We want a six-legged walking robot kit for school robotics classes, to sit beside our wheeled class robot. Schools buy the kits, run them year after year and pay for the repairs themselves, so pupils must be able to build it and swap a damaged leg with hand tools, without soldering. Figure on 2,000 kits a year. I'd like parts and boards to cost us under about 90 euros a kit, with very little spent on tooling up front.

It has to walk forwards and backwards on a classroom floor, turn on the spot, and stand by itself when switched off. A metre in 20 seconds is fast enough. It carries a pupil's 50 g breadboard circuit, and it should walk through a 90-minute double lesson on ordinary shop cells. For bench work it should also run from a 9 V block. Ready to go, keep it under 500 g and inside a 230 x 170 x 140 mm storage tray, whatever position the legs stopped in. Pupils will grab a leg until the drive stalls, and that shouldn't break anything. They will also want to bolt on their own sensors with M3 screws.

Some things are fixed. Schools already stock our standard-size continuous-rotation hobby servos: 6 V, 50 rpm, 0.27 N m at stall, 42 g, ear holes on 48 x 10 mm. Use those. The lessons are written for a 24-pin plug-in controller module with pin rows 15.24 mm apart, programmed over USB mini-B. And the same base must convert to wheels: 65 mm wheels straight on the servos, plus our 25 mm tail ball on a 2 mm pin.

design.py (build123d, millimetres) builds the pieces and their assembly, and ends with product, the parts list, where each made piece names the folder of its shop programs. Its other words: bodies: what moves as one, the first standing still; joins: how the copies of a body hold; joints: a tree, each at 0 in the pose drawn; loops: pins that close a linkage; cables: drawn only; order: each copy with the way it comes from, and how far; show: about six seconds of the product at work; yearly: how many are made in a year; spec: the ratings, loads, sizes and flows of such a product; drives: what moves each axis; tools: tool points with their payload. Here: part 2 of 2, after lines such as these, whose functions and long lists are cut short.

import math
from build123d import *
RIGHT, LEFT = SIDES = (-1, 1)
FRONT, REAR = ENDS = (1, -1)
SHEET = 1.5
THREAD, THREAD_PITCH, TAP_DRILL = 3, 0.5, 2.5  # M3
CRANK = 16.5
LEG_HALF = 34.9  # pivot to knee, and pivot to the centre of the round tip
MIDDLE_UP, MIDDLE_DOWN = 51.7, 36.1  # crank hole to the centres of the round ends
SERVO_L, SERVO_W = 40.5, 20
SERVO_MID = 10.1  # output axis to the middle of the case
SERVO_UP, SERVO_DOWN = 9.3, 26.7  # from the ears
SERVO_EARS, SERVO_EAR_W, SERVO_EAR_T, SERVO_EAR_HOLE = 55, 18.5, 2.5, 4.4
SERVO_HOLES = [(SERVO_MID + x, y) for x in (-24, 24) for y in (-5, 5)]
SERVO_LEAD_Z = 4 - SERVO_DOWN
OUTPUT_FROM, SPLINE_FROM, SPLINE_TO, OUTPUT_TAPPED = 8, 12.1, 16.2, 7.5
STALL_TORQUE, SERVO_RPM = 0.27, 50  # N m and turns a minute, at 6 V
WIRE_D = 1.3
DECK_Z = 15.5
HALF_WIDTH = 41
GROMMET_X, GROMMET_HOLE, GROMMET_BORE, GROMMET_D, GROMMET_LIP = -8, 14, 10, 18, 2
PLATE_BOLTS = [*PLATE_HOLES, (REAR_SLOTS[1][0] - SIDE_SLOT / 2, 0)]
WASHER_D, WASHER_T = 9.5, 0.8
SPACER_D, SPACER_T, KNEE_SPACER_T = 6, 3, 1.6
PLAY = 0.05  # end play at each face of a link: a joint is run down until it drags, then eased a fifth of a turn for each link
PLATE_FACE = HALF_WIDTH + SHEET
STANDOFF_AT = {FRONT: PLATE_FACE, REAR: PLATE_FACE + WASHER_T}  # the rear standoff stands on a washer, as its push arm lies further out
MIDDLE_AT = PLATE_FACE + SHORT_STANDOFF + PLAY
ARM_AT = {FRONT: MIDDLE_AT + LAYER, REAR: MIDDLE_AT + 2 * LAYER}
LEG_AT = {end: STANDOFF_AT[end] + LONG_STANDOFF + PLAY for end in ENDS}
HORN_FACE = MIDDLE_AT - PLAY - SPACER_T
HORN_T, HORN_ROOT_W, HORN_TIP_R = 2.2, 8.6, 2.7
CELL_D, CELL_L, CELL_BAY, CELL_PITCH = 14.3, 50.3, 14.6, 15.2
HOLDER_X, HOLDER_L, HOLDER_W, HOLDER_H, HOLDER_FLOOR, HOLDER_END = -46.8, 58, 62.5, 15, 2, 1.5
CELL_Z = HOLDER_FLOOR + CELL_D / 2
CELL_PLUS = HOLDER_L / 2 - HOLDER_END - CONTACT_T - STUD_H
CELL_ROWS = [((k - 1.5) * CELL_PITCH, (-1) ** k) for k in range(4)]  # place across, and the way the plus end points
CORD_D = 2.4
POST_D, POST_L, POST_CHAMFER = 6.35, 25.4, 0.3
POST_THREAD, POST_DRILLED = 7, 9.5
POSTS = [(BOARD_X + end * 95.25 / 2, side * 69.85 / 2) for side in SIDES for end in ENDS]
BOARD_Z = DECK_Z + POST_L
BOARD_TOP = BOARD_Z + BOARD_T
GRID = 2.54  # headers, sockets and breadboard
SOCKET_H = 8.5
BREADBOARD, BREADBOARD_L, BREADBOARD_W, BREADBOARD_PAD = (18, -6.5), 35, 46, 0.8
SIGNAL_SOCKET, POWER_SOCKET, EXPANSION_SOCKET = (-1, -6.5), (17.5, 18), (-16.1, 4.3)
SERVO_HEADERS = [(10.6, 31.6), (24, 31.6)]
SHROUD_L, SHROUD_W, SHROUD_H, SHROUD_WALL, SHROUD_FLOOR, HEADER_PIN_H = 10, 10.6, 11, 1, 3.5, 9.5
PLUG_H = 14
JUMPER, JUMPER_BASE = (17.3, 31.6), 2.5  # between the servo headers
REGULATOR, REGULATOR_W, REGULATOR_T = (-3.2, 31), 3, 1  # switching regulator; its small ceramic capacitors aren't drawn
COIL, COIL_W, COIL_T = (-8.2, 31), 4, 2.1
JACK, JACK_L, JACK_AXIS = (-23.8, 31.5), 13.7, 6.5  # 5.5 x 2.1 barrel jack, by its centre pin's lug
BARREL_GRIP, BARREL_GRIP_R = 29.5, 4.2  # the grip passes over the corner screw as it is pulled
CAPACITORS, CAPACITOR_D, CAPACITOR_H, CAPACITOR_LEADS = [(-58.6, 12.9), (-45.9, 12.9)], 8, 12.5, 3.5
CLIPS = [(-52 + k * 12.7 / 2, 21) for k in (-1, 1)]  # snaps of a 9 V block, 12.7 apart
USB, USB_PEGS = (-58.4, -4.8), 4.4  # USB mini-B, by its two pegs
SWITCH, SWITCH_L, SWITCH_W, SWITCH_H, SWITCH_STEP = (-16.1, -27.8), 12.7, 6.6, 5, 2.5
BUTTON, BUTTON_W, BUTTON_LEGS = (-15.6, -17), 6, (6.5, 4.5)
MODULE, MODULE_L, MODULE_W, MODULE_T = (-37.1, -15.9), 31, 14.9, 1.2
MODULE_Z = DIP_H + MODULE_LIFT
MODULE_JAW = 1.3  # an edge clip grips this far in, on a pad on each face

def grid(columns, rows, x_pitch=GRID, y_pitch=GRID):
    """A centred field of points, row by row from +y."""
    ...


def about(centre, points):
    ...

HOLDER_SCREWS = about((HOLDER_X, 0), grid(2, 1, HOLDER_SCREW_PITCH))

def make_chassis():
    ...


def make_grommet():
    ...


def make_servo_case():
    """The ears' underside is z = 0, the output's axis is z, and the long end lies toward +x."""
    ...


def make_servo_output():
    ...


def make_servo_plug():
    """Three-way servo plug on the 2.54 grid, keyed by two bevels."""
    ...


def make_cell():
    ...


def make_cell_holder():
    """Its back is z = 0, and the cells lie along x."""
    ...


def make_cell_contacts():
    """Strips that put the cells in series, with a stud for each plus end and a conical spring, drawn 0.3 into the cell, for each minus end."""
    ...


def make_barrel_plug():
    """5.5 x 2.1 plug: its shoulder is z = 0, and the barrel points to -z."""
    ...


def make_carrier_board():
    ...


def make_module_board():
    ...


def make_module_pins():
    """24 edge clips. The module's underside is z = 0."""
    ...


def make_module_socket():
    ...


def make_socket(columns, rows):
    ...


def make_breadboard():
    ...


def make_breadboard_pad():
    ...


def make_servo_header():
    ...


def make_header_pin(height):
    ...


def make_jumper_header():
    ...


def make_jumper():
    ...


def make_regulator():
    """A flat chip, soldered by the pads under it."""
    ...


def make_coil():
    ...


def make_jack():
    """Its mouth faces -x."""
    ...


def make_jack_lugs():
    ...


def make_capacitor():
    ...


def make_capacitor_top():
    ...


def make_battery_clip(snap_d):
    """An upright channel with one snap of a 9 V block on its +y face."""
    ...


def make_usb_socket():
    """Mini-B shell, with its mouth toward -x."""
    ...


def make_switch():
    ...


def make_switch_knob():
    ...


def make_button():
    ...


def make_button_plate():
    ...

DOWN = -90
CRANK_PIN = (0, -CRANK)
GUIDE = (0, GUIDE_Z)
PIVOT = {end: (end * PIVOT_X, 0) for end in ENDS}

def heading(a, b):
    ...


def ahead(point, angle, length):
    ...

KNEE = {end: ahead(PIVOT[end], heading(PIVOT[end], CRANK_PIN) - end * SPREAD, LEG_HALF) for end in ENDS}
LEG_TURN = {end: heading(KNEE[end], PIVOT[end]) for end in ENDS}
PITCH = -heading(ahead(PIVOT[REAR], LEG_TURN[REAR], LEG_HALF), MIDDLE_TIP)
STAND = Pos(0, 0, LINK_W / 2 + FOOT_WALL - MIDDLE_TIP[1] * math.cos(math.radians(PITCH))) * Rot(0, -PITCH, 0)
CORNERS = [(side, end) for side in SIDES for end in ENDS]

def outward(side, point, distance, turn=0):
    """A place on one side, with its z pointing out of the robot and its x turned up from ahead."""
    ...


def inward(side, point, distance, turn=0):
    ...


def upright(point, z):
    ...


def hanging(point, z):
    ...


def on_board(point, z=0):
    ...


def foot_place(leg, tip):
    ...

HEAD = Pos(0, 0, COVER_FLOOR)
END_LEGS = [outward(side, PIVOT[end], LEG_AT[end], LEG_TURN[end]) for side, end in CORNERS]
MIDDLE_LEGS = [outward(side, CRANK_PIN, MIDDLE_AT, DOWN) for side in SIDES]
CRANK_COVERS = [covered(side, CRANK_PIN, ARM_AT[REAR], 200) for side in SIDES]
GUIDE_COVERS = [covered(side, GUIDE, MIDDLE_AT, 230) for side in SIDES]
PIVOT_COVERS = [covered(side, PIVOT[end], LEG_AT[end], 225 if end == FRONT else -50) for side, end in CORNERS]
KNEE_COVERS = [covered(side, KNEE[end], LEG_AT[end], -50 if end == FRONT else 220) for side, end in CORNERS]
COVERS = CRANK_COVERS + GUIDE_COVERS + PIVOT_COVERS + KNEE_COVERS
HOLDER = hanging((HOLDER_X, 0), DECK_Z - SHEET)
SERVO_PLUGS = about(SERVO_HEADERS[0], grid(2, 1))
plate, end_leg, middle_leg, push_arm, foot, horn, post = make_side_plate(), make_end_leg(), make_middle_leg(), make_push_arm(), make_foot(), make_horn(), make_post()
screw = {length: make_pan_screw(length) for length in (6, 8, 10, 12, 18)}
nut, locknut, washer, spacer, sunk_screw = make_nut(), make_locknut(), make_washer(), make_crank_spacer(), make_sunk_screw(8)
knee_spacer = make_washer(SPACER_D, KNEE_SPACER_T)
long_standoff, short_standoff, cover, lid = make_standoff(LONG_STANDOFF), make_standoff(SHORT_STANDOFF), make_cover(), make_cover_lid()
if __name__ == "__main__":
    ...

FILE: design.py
    servo, output, servo_plug, cell = make_servo_case(), make_servo_output(), make_servo_plug(), make_cell()
    header, header_pin, jumper_pin = make_servo_header(), make_header_pin(HEADER_PIN_H), make_header_pin(SOCKET_H - 0.3)
    capacitor, capacitor_top = make_capacitor(), make_capacitor_top()
    assembly = Compound(children=[
        STAND * make_chassis(),  # Chassis-1
        upright((GROMMET_X, 0), DECK_Z) * make_grommet(),  # Grommet-1
        *[upright(p, DECK_Z) * post for p in POSTS],  # Post
        *[hanging(p, DECK_Z - SHEET) * screw[6] for p in POSTS],  # Post screw
        *[outward(side, (0, 0), HALF_WIDTH) * servo for side in SIDES],  # Servo case
        *[outward(side, (0, 0), HALF_WIDTH, DOWN) * output for side in SIDES],  # Servo output
        *[outward(side, p, HALF_WIDTH + SERVO_EAR_T) * screw[8] for side in SIDES for p in SERVO_HOLES],  # Servo screw
        *[inward(side, p, HALF_WIDTH - SHEET) * nut for side in SIDES for p in SERVO_HOLES],  # Servo nut
        HOLDER * make_cell_holder(),  # Cell holder-1
        HOLDER * make_cell_contacts(),  # Cell contacts-1
        *[hanging(p, DECK_Z - SHEET - HOLDER_FLOOR) * sunk_screw for p in HOLDER_SCREWS],  # Holder screw
        *[upright(p, DECK_Z) * nut for p in HOLDER_SCREWS],  # Holder nut
        *[HOLDER * Location((way * (CELL_PLUS - CELL_L), y, CELL_Z), (0, 90 * way, 0)) * cell for y, way in CELL_ROWS],  # Cell
        outward(RIGHT, (0, 0), HALF_WIDTH) * plate,  # Side plate-1
        inward(LEFT, (0, 0), PLATE_FACE) * plate,  # Side plate-2
        *[outward(side, p, PLATE_FACE) * screw[6] for side in SIDES for p in PLATE_BOLTS],  # Plate screw
        *[inward(side, p, HALF_WIDTH - SHEET) * nut for side in SIDES for p in PLATE_BOLTS],  # Plate nut
        *[outward(side, PIVOT[end], STANDOFF_AT[end]) * long_standoff for side, end in CORNERS],  # Long standoff
        *[inward(side, PIVOT[end], HALF_WIDTH) * screw[12] for side, end in CORNERS],  # Long standoff screw
        *[outward(side, GUIDE, PLATE_FACE) * short_standoff for side in SIDES],  # Short standoff
        *[inward(side, GUIDE, HALF_WIDTH) * screw[10] for side in SIDES],  # Short standoff screw
        *[outward(side, (0, 0), HORN_FACE, DOWN) * horn for side in SIDES],  # Horn
        *[outward(side, (0, 0), HORN_FACE) * screw[8] for side in SIDES],  # Horn screw
        *[outward(side, CRANK_PIN, HORN_FACE) * spacer for side in SIDES],  # Crank spacer
        *[place * middle_leg for place in MIDDLE_LEGS],  # Middle leg
        *[outward(side, CRANK_PIN, ARM_AT[end], heading(CRANK_PIN, KNEE[end])) * push_arm for side, end in CORNERS],  # Push arm
        *[place * end_leg for place in END_LEGS],  # End leg
        *[foot_place(place, LEG_HALF) * foot for place in END_LEGS],  # Foot
        *[foot_place(place, MIDDLE_DOWN) * foot for place in MIDDLE_LEGS],  # Foot
        *[outward(side, CRANK_PIN, ARM_AT[end] - PLAY - WASHER_T) * washer for side, end in CORNERS],  # Washer
        *[outward(side, KNEE[end], LEG_AT[end] - PLAY - WASHER_T) * washer for side, end in CORNERS],  # Washer
        *[outward(side, KNEE[end], ARM_AT[end] - PLAY - WASHER_T) * washer for side, end in CORNERS],  # Washer
        *[outward(side, PIVOT[REAR], PLATE_FACE) * washer for side in SIDES],  # Washer
        *[outward(side, KNEE[FRONT], ARM_AT[FRONT] + SHEET + PLAY) * knee_spacer for side in SIDES],  # Knee spacer
        *[place * cover for place in COVERS],  # Cover
        *[place * lid for place in COVERS],  # Cover lid
        *[place * HEAD * screw[18] for place in CRANK_COVERS],  # Crank screw
        *[place * HEAD * screw[10] for place in GUIDE_COVERS],  # Guide screw
        *[place * HEAD * screw[12] for place in PIVOT_COVERS],  # Pivot screw
        *[place * HEAD * screw[12] for place in KNEE_COVERS],  # Knee screw
        *[inward(side, CRANK_PIN, HORN_FACE - HORN_T) * locknut for side in SIDES],  # Crank locknut
        *[inward(side, KNEE[end], ARM_AT[end] - PLAY - WASHER_T) * locknut for side, end in CORNERS],  # Knee locknut
        upright((0, 0), BOARD_Z) * make_carrier_board(),  # Carrier board-1
        *[on_board(p) * screw[6] for p in POSTS],  # Board screw
        on_board(BREADBOARD) * make_breadboard(),  # Breadboard-1
        on_board(BREADBOARD) * make_breadboard_pad(),  # Breadboard pad-1
        on_board(SIGNAL_SOCKET) * make_socket(1, 16),  # Signal socket-1
        on_board(POWER_SOCKET) * make_socket(13, 1),  # Power socket-1
        on_board(EXPANSION_SOCKET) * make_socket(2, 10),  # Expansion socket-1
        *[on_board(p) * header for p in SERVO_HEADERS],  # Servo header
        *[on_board(p) * header_pin for centre in SERVO_HEADERS for p in about(centre, grid(2, 3))],  # Header pin
        *[on_board(p, SHROUD_FLOOR) * servo_plug for p in SERVO_PLUGS],  # Servo plug
        on_board(JUMPER) * make_jumper_header(),  # Jumper header-1
        *[on_board(p) * jumper_pin for p in about(JUMPER, grid(1, 3))],  # Jumper pin
        on_board((JUMPER[0], JUMPER[1] - GRID / 2), JUMPER_BASE) * make_jumper(),  # Jumper-1
        on_board(REGULATOR) * make_regulator(),  # Regulator-1
        on_board(COIL) * make_coil(),  # Coil-1
        on_board(JACK) * make_jack(),  # Jack-1
        on_board(JACK) * make_jack_lugs(),  # Jack lugs-1
        on_board(JACK) * Location((-JACK_L, 0, JACK_AXIS), (0, -90, 0)) * make_barrel_plug(),  # Barrel plug-1
        *[on_board(p) * capacitor for p in CAPACITORS],  # Capacitor
        *[on_board(p) * capacitor_top for p in CAPACITORS],  # Capacitor top
        on_board(CLIPS[0]) * make_battery_clip(5.7),  # Minus clip-1
        on_board(CLIPS[1]) * make_battery_clip(8.4),  # Plus clip-1
        on_board(USB) * make_usb_socket(),  # USB socket-1
        on_board(SWITCH) * make_switch(),  # Power switch-1
        on_board((SWITCH[0] + SWITCH_STEP, SWITCH[1])) * make_switch_knob(),  # Switch knob-1
        on_board(BUTTON) * make_button(),  # Reset button-1
        on_board(BUTTON) * make_button_plate(),  # Button plate-1
        on_board(MODULE) * make_module_socket(),  # Module socket-1
        on_board(MODULE, MODULE_Z) * make_module_board(),  # Module board-1
        on_board(MODULE, MODULE_Z) * make_module_pins(),  # Module pins-1
    ])


# ---------------------------------------------------------------- product
def at(x, y, z):
    """A point of the robot's frame, as it stands."""
    return [round(v, 4) for v in (STAND * Pos(x, y, z)).position]


def way(x, y, z, length=1):
    return [round(v, 6) for v in (Vector(x, y, z).normalized() * length).rotate(Axis.Y, -PITCH)]


def copies(name, *numbers):
    return [f"{name}-{n}" for n in numbers]


def each(name, count):
    return copies(name, *range(1, count + 1))


def put(names, direction, travel=30):
    return {"put": names, "from": direction, "travel": travel}


def pan(length):
    return {"bought": f"ISO7045 M3x{length}", "finish": "zinc steel"}


def self_tapping(length, grams):
    """Rolls an M3 thread in the nylon, which grips it where it is set."""
    thread = {"male": True, "d": THREAD, "pitch": -THREAD_PITCH, "from": [0, 0, 0], "to": [0, 0, -length]}
    return bought(f"thread-rolling pan screw DIN 7500 C, M3 x {length}", "steel C45", "zinc steel", grams, threads=[thread])


def threaded_on(group, screw, names, direction):
    """A screw stands on its head, and the pieces of its joint are threaded on to it in turn."""
    return {"group": group, "steps": [{"put": [screw]}, *[put([name], direction) for name in names]]}


def bought(name, material, finish, grams, **more):
    return {"bought": name, "material": material, "finish": finish, "grams": grams, **more}


def tapped(start, end, x=0):
    return {"male": False, "d": THREAD, "pitch": THREAD_PITCH, "from": [x, 0, start], "to": [x, 0, end]}


def lead(d, finish, *points):
    return {"d": d, "finish": finish, "through": [["frame", at(*p), way(*direction)] for p, direction in points]}


UP, BELOW, ACROSS = way(0, 0, 1), way(0, 0, -1), way(0, 1, 0)
NAME = {RIGHT: "right", LEFT: "left"}
END_NAME = {FRONT: "front", REAR: "rear"}
bodies, joints, loops, drives, joins, leg_steps = {"frame": ["Chassis-1"]}, [], [], [], [], []

for s, side in enumerate(SIDES, 1):
    out, inside, crank, middle = way(0, side, 0), way(0, -side, 0), f"{NAME[side]} crank", f"{NAME[side]} middle leg"
    corner = {end: CORNERS.index((side, end)) + 1 for end in ENDS}
    axis_at = lambda point, distance: at(point[0], side * distance, point[1])
    # Washers, spacers and covers float on their screws, and are counted to the screw's body
    bodies[crank] = [*[f"{name}-{s}" for name in ("Servo output", "Horn", "Horn screw", "Crank spacer", "Crank screw", "Crank locknut", "Cover", "Cover lid")], *copies("Washer", *corner.values())]
    bodies[middle] = [f"Middle leg-{s}", f"Foot-{4 + s}"]
    joints += [{"name": crank, "type": "hinge", "on": "frame", "moves": crank, "at": axis_at((0, 0), HALF_WIDTH + SERVO_UP), "axis": ACROSS},
               {"name": f"{middle} pin", "type": "hinge", "on": crank, "moves": middle, "at": axis_at(CRANK_PIN, MIDDLE_AT + SHEET / 2), "axis": ACROSS}]
    loops.append({"between": [middle, "frame"], "type": "slot", "at": axis_at(GUIDE, MIDDLE_AT + SHEET / 2), "axis": ACROSS, "along": UP})
    drives.append({"joint": crank, "by": [f"Servo case-{s}", f"Servo output-{s}"], "rated": round(STALL_TORQUE / 3, 2), "peak": STALL_TORQUE, "speed": 6 * SERVO_RPM})
    joins.append([f"Foot-{4 + s}", f"Middle leg-{s}", "press"])
    leg_steps += [
        {"group": f"{NAME[side]} plate", "steps": [
            {"put": [f"Side plate-{s}"]},
            put([f"Washer-{12 + s}"], out),
            put([*copies("Long standoff", *corner.values()), f"Short standoff-{s}"], out),
            put([*copies("Long standoff screw", *corner.values()), f"Short standoff screw-{s}"], inside)]},
        put([f"@{NAME[side]} plate"], out, 40),
        put(copies("Plate screw", 3 * s - 2, 3 * s - 1, 3 * s), out),
        put(copies("Plate nut", 3 * s - 2, 3 * s - 1, 3 * s), inside, 5),
        {"group": f"{NAME[side]} horn", "steps": [{"put": [f"Horn-{s}"]}, put([f"Horn screw-{s}"], out)]},
        threaded_on(crank, f"Crank screw-{s}", [f"Cover-{s}", *[f"{name}-{corner[end]}" for end in (REAR, FRONT) for name in ("Push arm", "Washer")],
                                                f"Middle leg-{s}", f"Crank spacer-{s}", f"@{NAME[side]} horn", f"Crank locknut-{s}"], inside),
        put([f"@{crank}"], out),  # the horn screw is driven home with the middle leg swung aside on the crank pin
        threaded_on(f"{NAME[side]} guide", f"Guide screw-{s}", [f"Cover-{2 + s}"], inside), put([f"@{NAME[side]} guide"], out)]
    for end, c in corner.items():
        arm, leg = (f"{NAME[side]} {END_NAME[end]} {link}" for link in ("arm", "leg"))
        knee_screw, packing = f"Knee screw-{c}", [f"Washer-{4 + c}"] + [f"Knee spacer-{s}"] * (end == FRONT)
        bodies[arm] = [f"Push arm-{c}"]
        bodies[leg] = [f"End leg-{c}", f"Foot-{c}", knee_screw, *packing, *[f"{name}-{8 + c}" for name in ("Cover", "Cover lid", "Washer")], f"Knee locknut-{c}"]
        # The pivot has no stop and no range of its own: the push arm rocks the leg through 61 degrees
        joints += [{"name": f"{arm} pin", "type": "hinge", "on": crank, "moves": arm, "at": axis_at(CRANK_PIN, ARM_AT[end] + SHEET / 2), "axis": ACROSS},
                   {"name": f"{leg} pivot", "type": "hinge", "on": "frame", "moves": leg, "at": axis_at(PIVOT[end], LEG_AT[end] + SHEET / 2), "axis": ACROSS}]
        loops.append({"between": [arm, leg], "at": axis_at(KNEE[end], ARM_AT[end] + SHEET / 2), "axis": ACROSS})
        joins.append([f"Foot-{c}", f"End leg-{c}", "press"])
        x, z = ahead((0, 0), LEG_TURN[end], 1)
        leg_steps += [threaded_on(leg, knee_screw, [f"Cover-{8 + c}", f"End leg-{c}", *packing], inside), put([f"@{leg}"], out),
                      put([f"Washer-{8 + c}"], inside, 8), put([f"Knee locknut-{c}"], inside, 8),
                      threaded_on(f"{leg} pivot", f"Pivot screw-{c}", [f"Cover-{4 + c}"], inside), put([f"@{leg} pivot"], out), put([f"Foot-{c}"], way(x, 0, z), 15)]
    leg_steps += [put([f"Foot-{4 + s}"], BELOW, 15), put(copies("Cover lid", s, 2 + s, *[k + c for k in (4, 8) for c in corner.values()]), out, 10)]

# The power switch stands at 2 (logic and servos); one step back is logic only, and two is off
bodies["switch knob"] = ["Switch knob-1"]
joints.append({"name": "power switch", "type": "slide", "on": "frame", "moves": "switch knob", "at": at(SWITCH[0] + SWITCH_STEP, SWITCH[1], BOARD_TOP + SWITCH_H),
               "axis": way(1, 0, 0), "range": [-2 * SWITCH_STEP, 0], "holds_by": ["Power switch-1", "Switch knob-1"]})

# Each unit on the carrier board: what is soldered, and the rest of it
HEADERS = [(copies("Header pin", *range(6 * n - 5, 6 * n + 1)), [f"Servo header-{n}"]) for n in (1, 2)] + [(each("Jumper pin", 3), ["Jumper header-1"])]
UNITS = [*[([f"{name}-1"], []) for name in ("Module socket", "Signal socket", "Power socket", "Expansion socket", "USB socket", "Minus clip", "Plus clip", "Regulator", "Coil")],
         (["Power switch-1"], ["Switch knob-1"]), (["Reset button-1"], ["Button plate-1"]), (["Jack lugs-1"], ["Jack-1"]), *HEADERS,
         *[([f"Capacitor-{n}"], [f"Capacitor top-{n}"]) for n in (1, 2)]]
joins += [*[[name, "Carrier board-1", "solder"] for soldered, _ in UNITS for name in soldered],
          *[[f"Cover lid-{n}", f"Cover-{n}", "snap"] for n in range(1, len(COVERS) + 1)],  # cup and lid are one moulding, and the lid folds over on its strap
          *[[pin, moulding[0], "press"] for pins, moulding in HEADERS for pin in pins],
          *[[f"Servo plug-{n}", f"Header pin-{n + 2 * k}", "press"] for n in (1, 2) for k in range(3)],
          *[["Jumper-1", pin, "press"] for pin in copies("Jumper pin", 2, 3)],
          ["Module pins-1", "Module socket-1", "press"], ["Barrel plug-1", "Jack-1", "press"],
          ["Breadboard pad-1", "Carrier board-1", "glue"], ["Module pins-1", "Module board-1", "solder"], ["Grommet-1", "Chassis-1", "snap"],
          *[[name, "Cell holder-1", "snap"] for name in each("Cell", 4)]]

# Supply rails
#   battery: four AA cells, 6 V, 0.5 A walking and 2 A at a start; by the two-core cord and barrel plug to the jack (or from a 9 V block, through a diode), then through
#     a resettable fuse that holds 1.1 A and trips by 2 A, and two power transistors back to back, which block a reversed supply and which the switch's first pole turns on
#   logic: 5 V, 3 A at a peak, from the regulator to the USB bridge, the lamp, the sockets and the jumper; the module has a 100 mA regulator of its own
#   servo: from the jumper, 6 V from the cells or, with any higher supply, 5 V from the regulator; 2 A with both stalled; through a third transistor, which the second pole turns on, to the four ports
#   the power switch is the stop, and carries only the transistors' gate currents, 0.2 mA
#   left servo: its own driver, pulses from P13, three-wire lead to port 13; right servo: the same from P12
PLUG_TOP = BOARD_TOP + SHROUD_FLOOR + PLUG_H
LEAD_Y = HALF_WIDTH + SERVO_LEAD_Z
LOOP_OVER = {RIGHT: (10, 13), LEFT: (15.5, 19.5)}  # where each lead passes over and round the board's edge, along x
cables = []
for side, (plug_x, plug_y) in zip(SIDES, SERVO_PLUGS):
    crest, edge = LOOP_OVER[side]
    for k, colour in ((-1, "black"), (0, "red"), (1, "#f2f2f2")):
        w = k * (WIRE_D + 0.05)
        cables.append(lead(WIRE_D, f"{colour} plastic",
                           ((SERVO_MID - SERVO_L / 2 + 0.9, side * LEAD_Y, w), (-1, 0, 0)),
                           ((-14.6, side * (LEAD_Y - 6), w), (0, -side, 0)),
                           ((GROMMET_X + 1.5 + w, side * 2, DECK_Z - 2), (0, 0, 1)),
                           ((edge - 12 + w, 14 + side * -1, 27 - side), (0.5, 1, 0.1)),
                           ((edge + w, 37, 31), (0, 1, 0.3)),
                           ((edge + w, 44 + w / 2, 50), (0, 0, 1)),
                           ((crest - 0.7 * w, 38 + 0.5 * w, PLUG_TOP + 3.8 + 0.5 * w), (-0.5 - 0.3 * side, -1, 0)),
                           ((plug_x, plug_y + k * GRID, PLUG_TOP - 1.9), (0, 0, -1))))
cables += [lead(1.2, f"{colour} plastic",
                ((HOLDER_X + HOLDER_L / 2 - HOLDER_END, -y, DECK_Z - SHEET - CELL_Z), (1, 0, 0)),
                ((-13, -y * 0.65, 5.5), (0, y, 0)),
                ((GROMMET_X - 2.5, -y / 40, DECK_Z - 3), (0, 0, 1))) for (y, _), colour in zip(CELL_ROWS[::3], ("red", "black"))]
cables.append(lead(CORD_D, "black rubber",
                   ((GROMMET_X - 2.5, 0, DECK_Z - 3), (0, 0, 1)),
                   ((-24, 6, 27), (-1, 0.4, 0)),
                   ((-66, 25, 32.5), (-1, 0.3, 0.1)),
                   ((-75.5, 29, 41), (0, 0.3, 1)),
                   ((JACK[0] - JACK_L - BARREL_GRIP, JACK[1], BOARD_TOP + JACK_AXIS), (1, 0, 0))))

ALUMINIUM = {"material": "aluminium 5052-H32", "finish": "aluminium"}
NUT, LOCKNUT = {"bought": "ISO4032 M3", "finish": "zinc steel"}, {"bought": "ISO10511 M3", "finish": "zinc steel"}
SERVO = f"hobby servo standard 42 g, continuous rotation, 6 V, {SERVO_RPM} rpm, {STALL_TORQUE} N m, 1 A at stall"
COVER = "hinged screw cover cap for M3, 12.2 across"
CELL_HOLDER = "battery holder 4 x AA, 58 x 62.5 x 15, 6 V, with cord"
BREADBOARD_NAME = "solderless breadboard, 170 points, self-adhesive"
HEADER = "shrouded pin header 2x3, 2.54 mm pitch, 3 A"
JUMPER_HEADER = "pin header 1x3, 2.54 mm pitch, 3 A"
JACK_NAME = "DC power jack 5.5 x 2.1, round-backed, three lugs, 24 V 2.5 A"
CAPACITOR = "electrolytic capacitor 1000 uF 10 V, 8 x 12.5"
SWITCH_NAME = "slide switch DP3T, 12.7 x 6.6, 12 V 0.1 A"
BUTTON_NAME = "tactile push button 6 x 6, 7 high, 12 V 50 mA"
BLACK, NYLON = "#1c1c1e plastic", "#ebe8dc plastic"

product = {
    "name": "Six-legged crawler robot kit",
    "yearly": 2000,
    "pieces": {
        "Chassis": {"folder": "chassis", **ALUMINIUM},
        "Side plate": {"folder": "side_plate", **ALUMINIUM},
        "End leg": {"folder": "end_leg", **ALUMINIUM},
        "Middle leg": {"folder": "middle_leg", **ALUMINIUM},
        "Push arm": {"folder": "push_arm", **ALUMINIUM},
        "Post": {"folder": "post", "material": "aluminium 6061-T6", "finish": "aluminium", "threads": [tapped(0, POST_THREAD), tapped(POST_L, POST_L - POST_THREAD)]},
        "Foot": {"folder": "foot", "material": "rubber", "finish": "black rubber"},
        "Carrier board": {"folder": "carrier_board", "material": "FR4", "finish": "#1f7a48 plastic"},
        "Module board": {"folder": "module_board", "material": "FR4", "finish": "#1f7a5c plastic"},
        "Servo case": bought(SERVO, "PA6-GF30", BLACK, 40),
        "Servo output": bought(SERVO, "acetal (POM)", BLACK, 1, threads=[tapped(SPLINE_TO, SPLINE_TO - OUTPUT_TAPPED)]),
        "Horn": bought("four-arm servo horn for a 25-tooth spline, 38 across", "PA6-GF30", BLACK, 1.3, threads=[tapped(0, -HORN_T, CRANK)]),
        "Servo plug": bought("servo plug, 3-way, 2.54 mm pitch, 3 A", "PBT-GF30", BLACK, 0.5),  # it comes crimped to the servo's lead
        "Long standoff": bought("nylon hexagon standoff 6.35 x 25.4, bored 2.5 for self-tapping screws", "PA6", NYLON, 0.8),
        "Short standoff": bought("nylon hexagon standoff 6.35 x 19, bored 2.5 for self-tapping screws", "PA6", NYLON, 0.6),
        "Washer": bought("nylon washer M3, 3.2 x 9.5 x 0.8", "PA6", NYLON, 0.06),
        "Knee spacer": bought("nylon spacer M3, 3.2 x 6 x 1.6", "PA6", NYLON, 0.04),
        "Crank spacer": bought("round threaded spacer M3 x 3, outside 6, nylon", "PA6", NYLON, 0.07, threads=[tapped(0, SPACER_T)]),
        "Cover": bought(COVER, "PP", "#2a2a2c plastic", 0.17),
        "Cover lid": bought(COVER, "PP", "#2a2a2c plastic", 0.17),
        "Grommet": bought("rubber grommet for a 14 mm hole, 14 x 10, 1.5 mm panel", "rubber", "black rubber", 0.9),
        **dict.fromkeys(("Post screw", "Board screw", "Plate screw"), pan(6)),
        "Servo screw": pan(8),
        "Horn screw": {**pan(8), "finish": "blackened steel"},
        "Knee screw": pan(12),
        # The links run directly on their screws, each on three crests of the M3 thread
        **dict.fromkeys(("Short standoff screw", "Guide screw"), self_tapping(10, 0.85)),
        **dict.fromkeys(("Long standoff screw", "Pivot screw"), self_tapping(12, 0.95)),
        "Crank screw": pan(18),
        "Holder screw": {"bought": "ISO10642 M3x8", "finish": "zinc steel"},
        **dict.fromkeys(("Servo nut", "Holder nut", "Plate nut"), NUT),
        **dict.fromkeys(("Crank locknut", "Knee locknut"), LOCKNUT),
        "Cell": {"bought": "CELL AA", "grams": 23},
        "Cell holder": bought(CELL_HOLDER, "PP", BLACK, 13),
        "Cell contacts": bought(CELL_HOLDER, "spring steel", "nickel", 3, flexible=True),
        "Barrel plug": bought("DC barrel plug 5.5 x 2.1, moulded, 2.5 A", "PVC", "#2a2a2c plastic", 4),  # it comes moulded to the holder's cord
        "Breadboard": bought(BREADBOARD_NAME, "ABS", "white plastic", 12),
        "Breadboard pad": bought(BREADBOARD_NAME, "foam", BLACK, 0.3),
        "Signal socket": bought("socket strip 1 x 16 on 2.54, for wires", "PBT-GF30", BLACK, 1.3),
        "Power socket": bought("socket strip 1 x 13 on 2.54, for wires", "PBT-GF30", BLACK, 1.1),
        "Expansion socket": bought("socket strip 2 x 10 on 2.54, for add-on modules", "PBT-GF30", BLACK, 1.6),
        "Servo header": bought(HEADER, "PBT-GF30", BLACK, 0.9),
        "Header pin": bought(HEADER, "brass C260", "gold", 0.04),
        "Jumper header": bought(JUMPER_HEADER, "PBT-GF30", BLACK, 0.07),
        "Jumper pin": bought(JUMPER_HEADER, "brass C260", "gold", 0.04),
        "Jumper": bought("jumper link, 2.54 mm pitch, 3 A", "PBT-GF30", BLACK, 0.1),
        "Regulator": bought("step-down switching regulator TPS62133, 5 V 3 A, 3 x 3, with thermal cut-out", "bakelite", "#38383c plastic", 0.03),
        "Coil": bought("shielded power coil 2.2 uH, 4 x 4 x 2.1, 3.5 A, 0.02 ohm", "copper", "#38383c plastic", 0.2),
        "Jack": bought(JACK_NAME, "PBT-GF30", BLACK, 1.2),
        "Jack lugs": bought(JACK_NAME, "brass C260", "nickel", 0.2),
        "Capacitor": bought(CAPACITOR, "PET", "#16181f plastic", 1.5),
        "Capacitor top": bought(CAPACITOR, "aluminium 1050-H14", "aluminium", 0.1),
        "Minus clip": bought("9 V battery snap for boards, male", "steel DC01", "nickel", 1),
        "Plus clip": bought("9 V battery snap for boards, female", "steel DC01", "nickel", 1),
        "USB socket": bought("USB mini-B socket, surface mount", "steel DC01", "nickel", 0.8),
        "Power switch": bought(SWITCH_NAME, "steel DC01", "nickel", 1),
        "Switch knob": bought(SWITCH_NAME, "acetal (POM)", BLACK, 0.05),
        "Reset button": bought(BUTTON_NAME, "PA6", BLACK, 0.2),
        "Button plate": bought(BUTTON_NAME, "stainless steel 304", "nickel", 0.05),
        "Module socket": bought("DIP-24 socket, rows 15.24 apart", "PBT-GF30", BLACK, 1.8),
        "Module pins": bought(f"edge clip lead frame, 2 x 12, 2.54 mm pitch, jaws {MODULE_JAW} deep", "phosphor bronze", "nickel", 0.6, flexible=True),
    },
    "bodies": bodies,
    "joins": joins,
    "joints": joints,
    "loops": loops,
    "drives": drives,
    "tools": [{"on": "Breadboard-1", "at": at(*BREADBOARD, BOARD_TOP + SOCKET_H), "payload_kg": 0.05}],
    "cables": cables,
    "order": [
        {"put": ["Chassis-1"]},
        put(["Grommet-1"], UP), put(each("Post", 4), UP), put(each("Post screw", 4), BELOW),
        *[step for s, side in enumerate(SIDES, 1) for step in (
            put([f"Servo case-{s}", f"Servo output-{s}"], way(0, side, 0), 40),  # the plug goes through the window first, and the lead lies in its notch
            put(copies("Servo screw", *range(4 * s - 3, 4 * s + 1)), way(0, side, 0)),
            *[{"put": [name], "path": [way(0, -side, 0, 7), way(0, 0, -1, 40)]} for name in copies("Servo nut", *[4 * s - k for k in (2, 3, 0, 1)])])],
        *leg_steps,
        # The barrel plug goes up through the grommet first, then the two servo plugs; the threading has no step
        put(["Cell holder-1", "Cell contacts-1"], BELOW, 40), put(each("Holder screw", 2), BELOW), put(each("Holder nut", 2), UP),
        {"group": "board", "steps": [
            {"put": ["Carrier board-1"]},
            *[put(soldered + rest, UP) for soldered, rest in UNITS],
            put(["Jumper-1"], UP), put(["Breadboard-1", "Breadboard pad-1"], UP),
            {"group": "module", "steps": [{"put": ["Module board-1"]}, put(["Module pins-1"], ACROSS, 35)]},  # each row is pushed on from its own edge
            put(["@module"], UP)]},
        put(["@board"], UP, 40), put(each("Board screw", 4), UP),
        put(each("Cell", 4), BELOW, 40),
        *[put([name], UP) for name in each("Servo plug", 2)], put(["Barrel plug-1"], way(-1, 0, 0), 15),
    ],
    "show": [
        {"move": {"right crank": 720, "left crank": 720}, "seconds": 3, "steady": True},
        {"move": {"right crank": 1080, "left crank": 360}, "seconds": 1.5, "steady": True},
        {"move": {"right crank": 1440, "left crank": 720}, "seconds": 1.5, "steady": True},
    ],
    "spec": {"grams": 450, "volts": 6,
             "loads": [{"joint": f"{NAME[side]} crank", "newton_metres": STALL_TORQUE} for side in SIDES]},
}
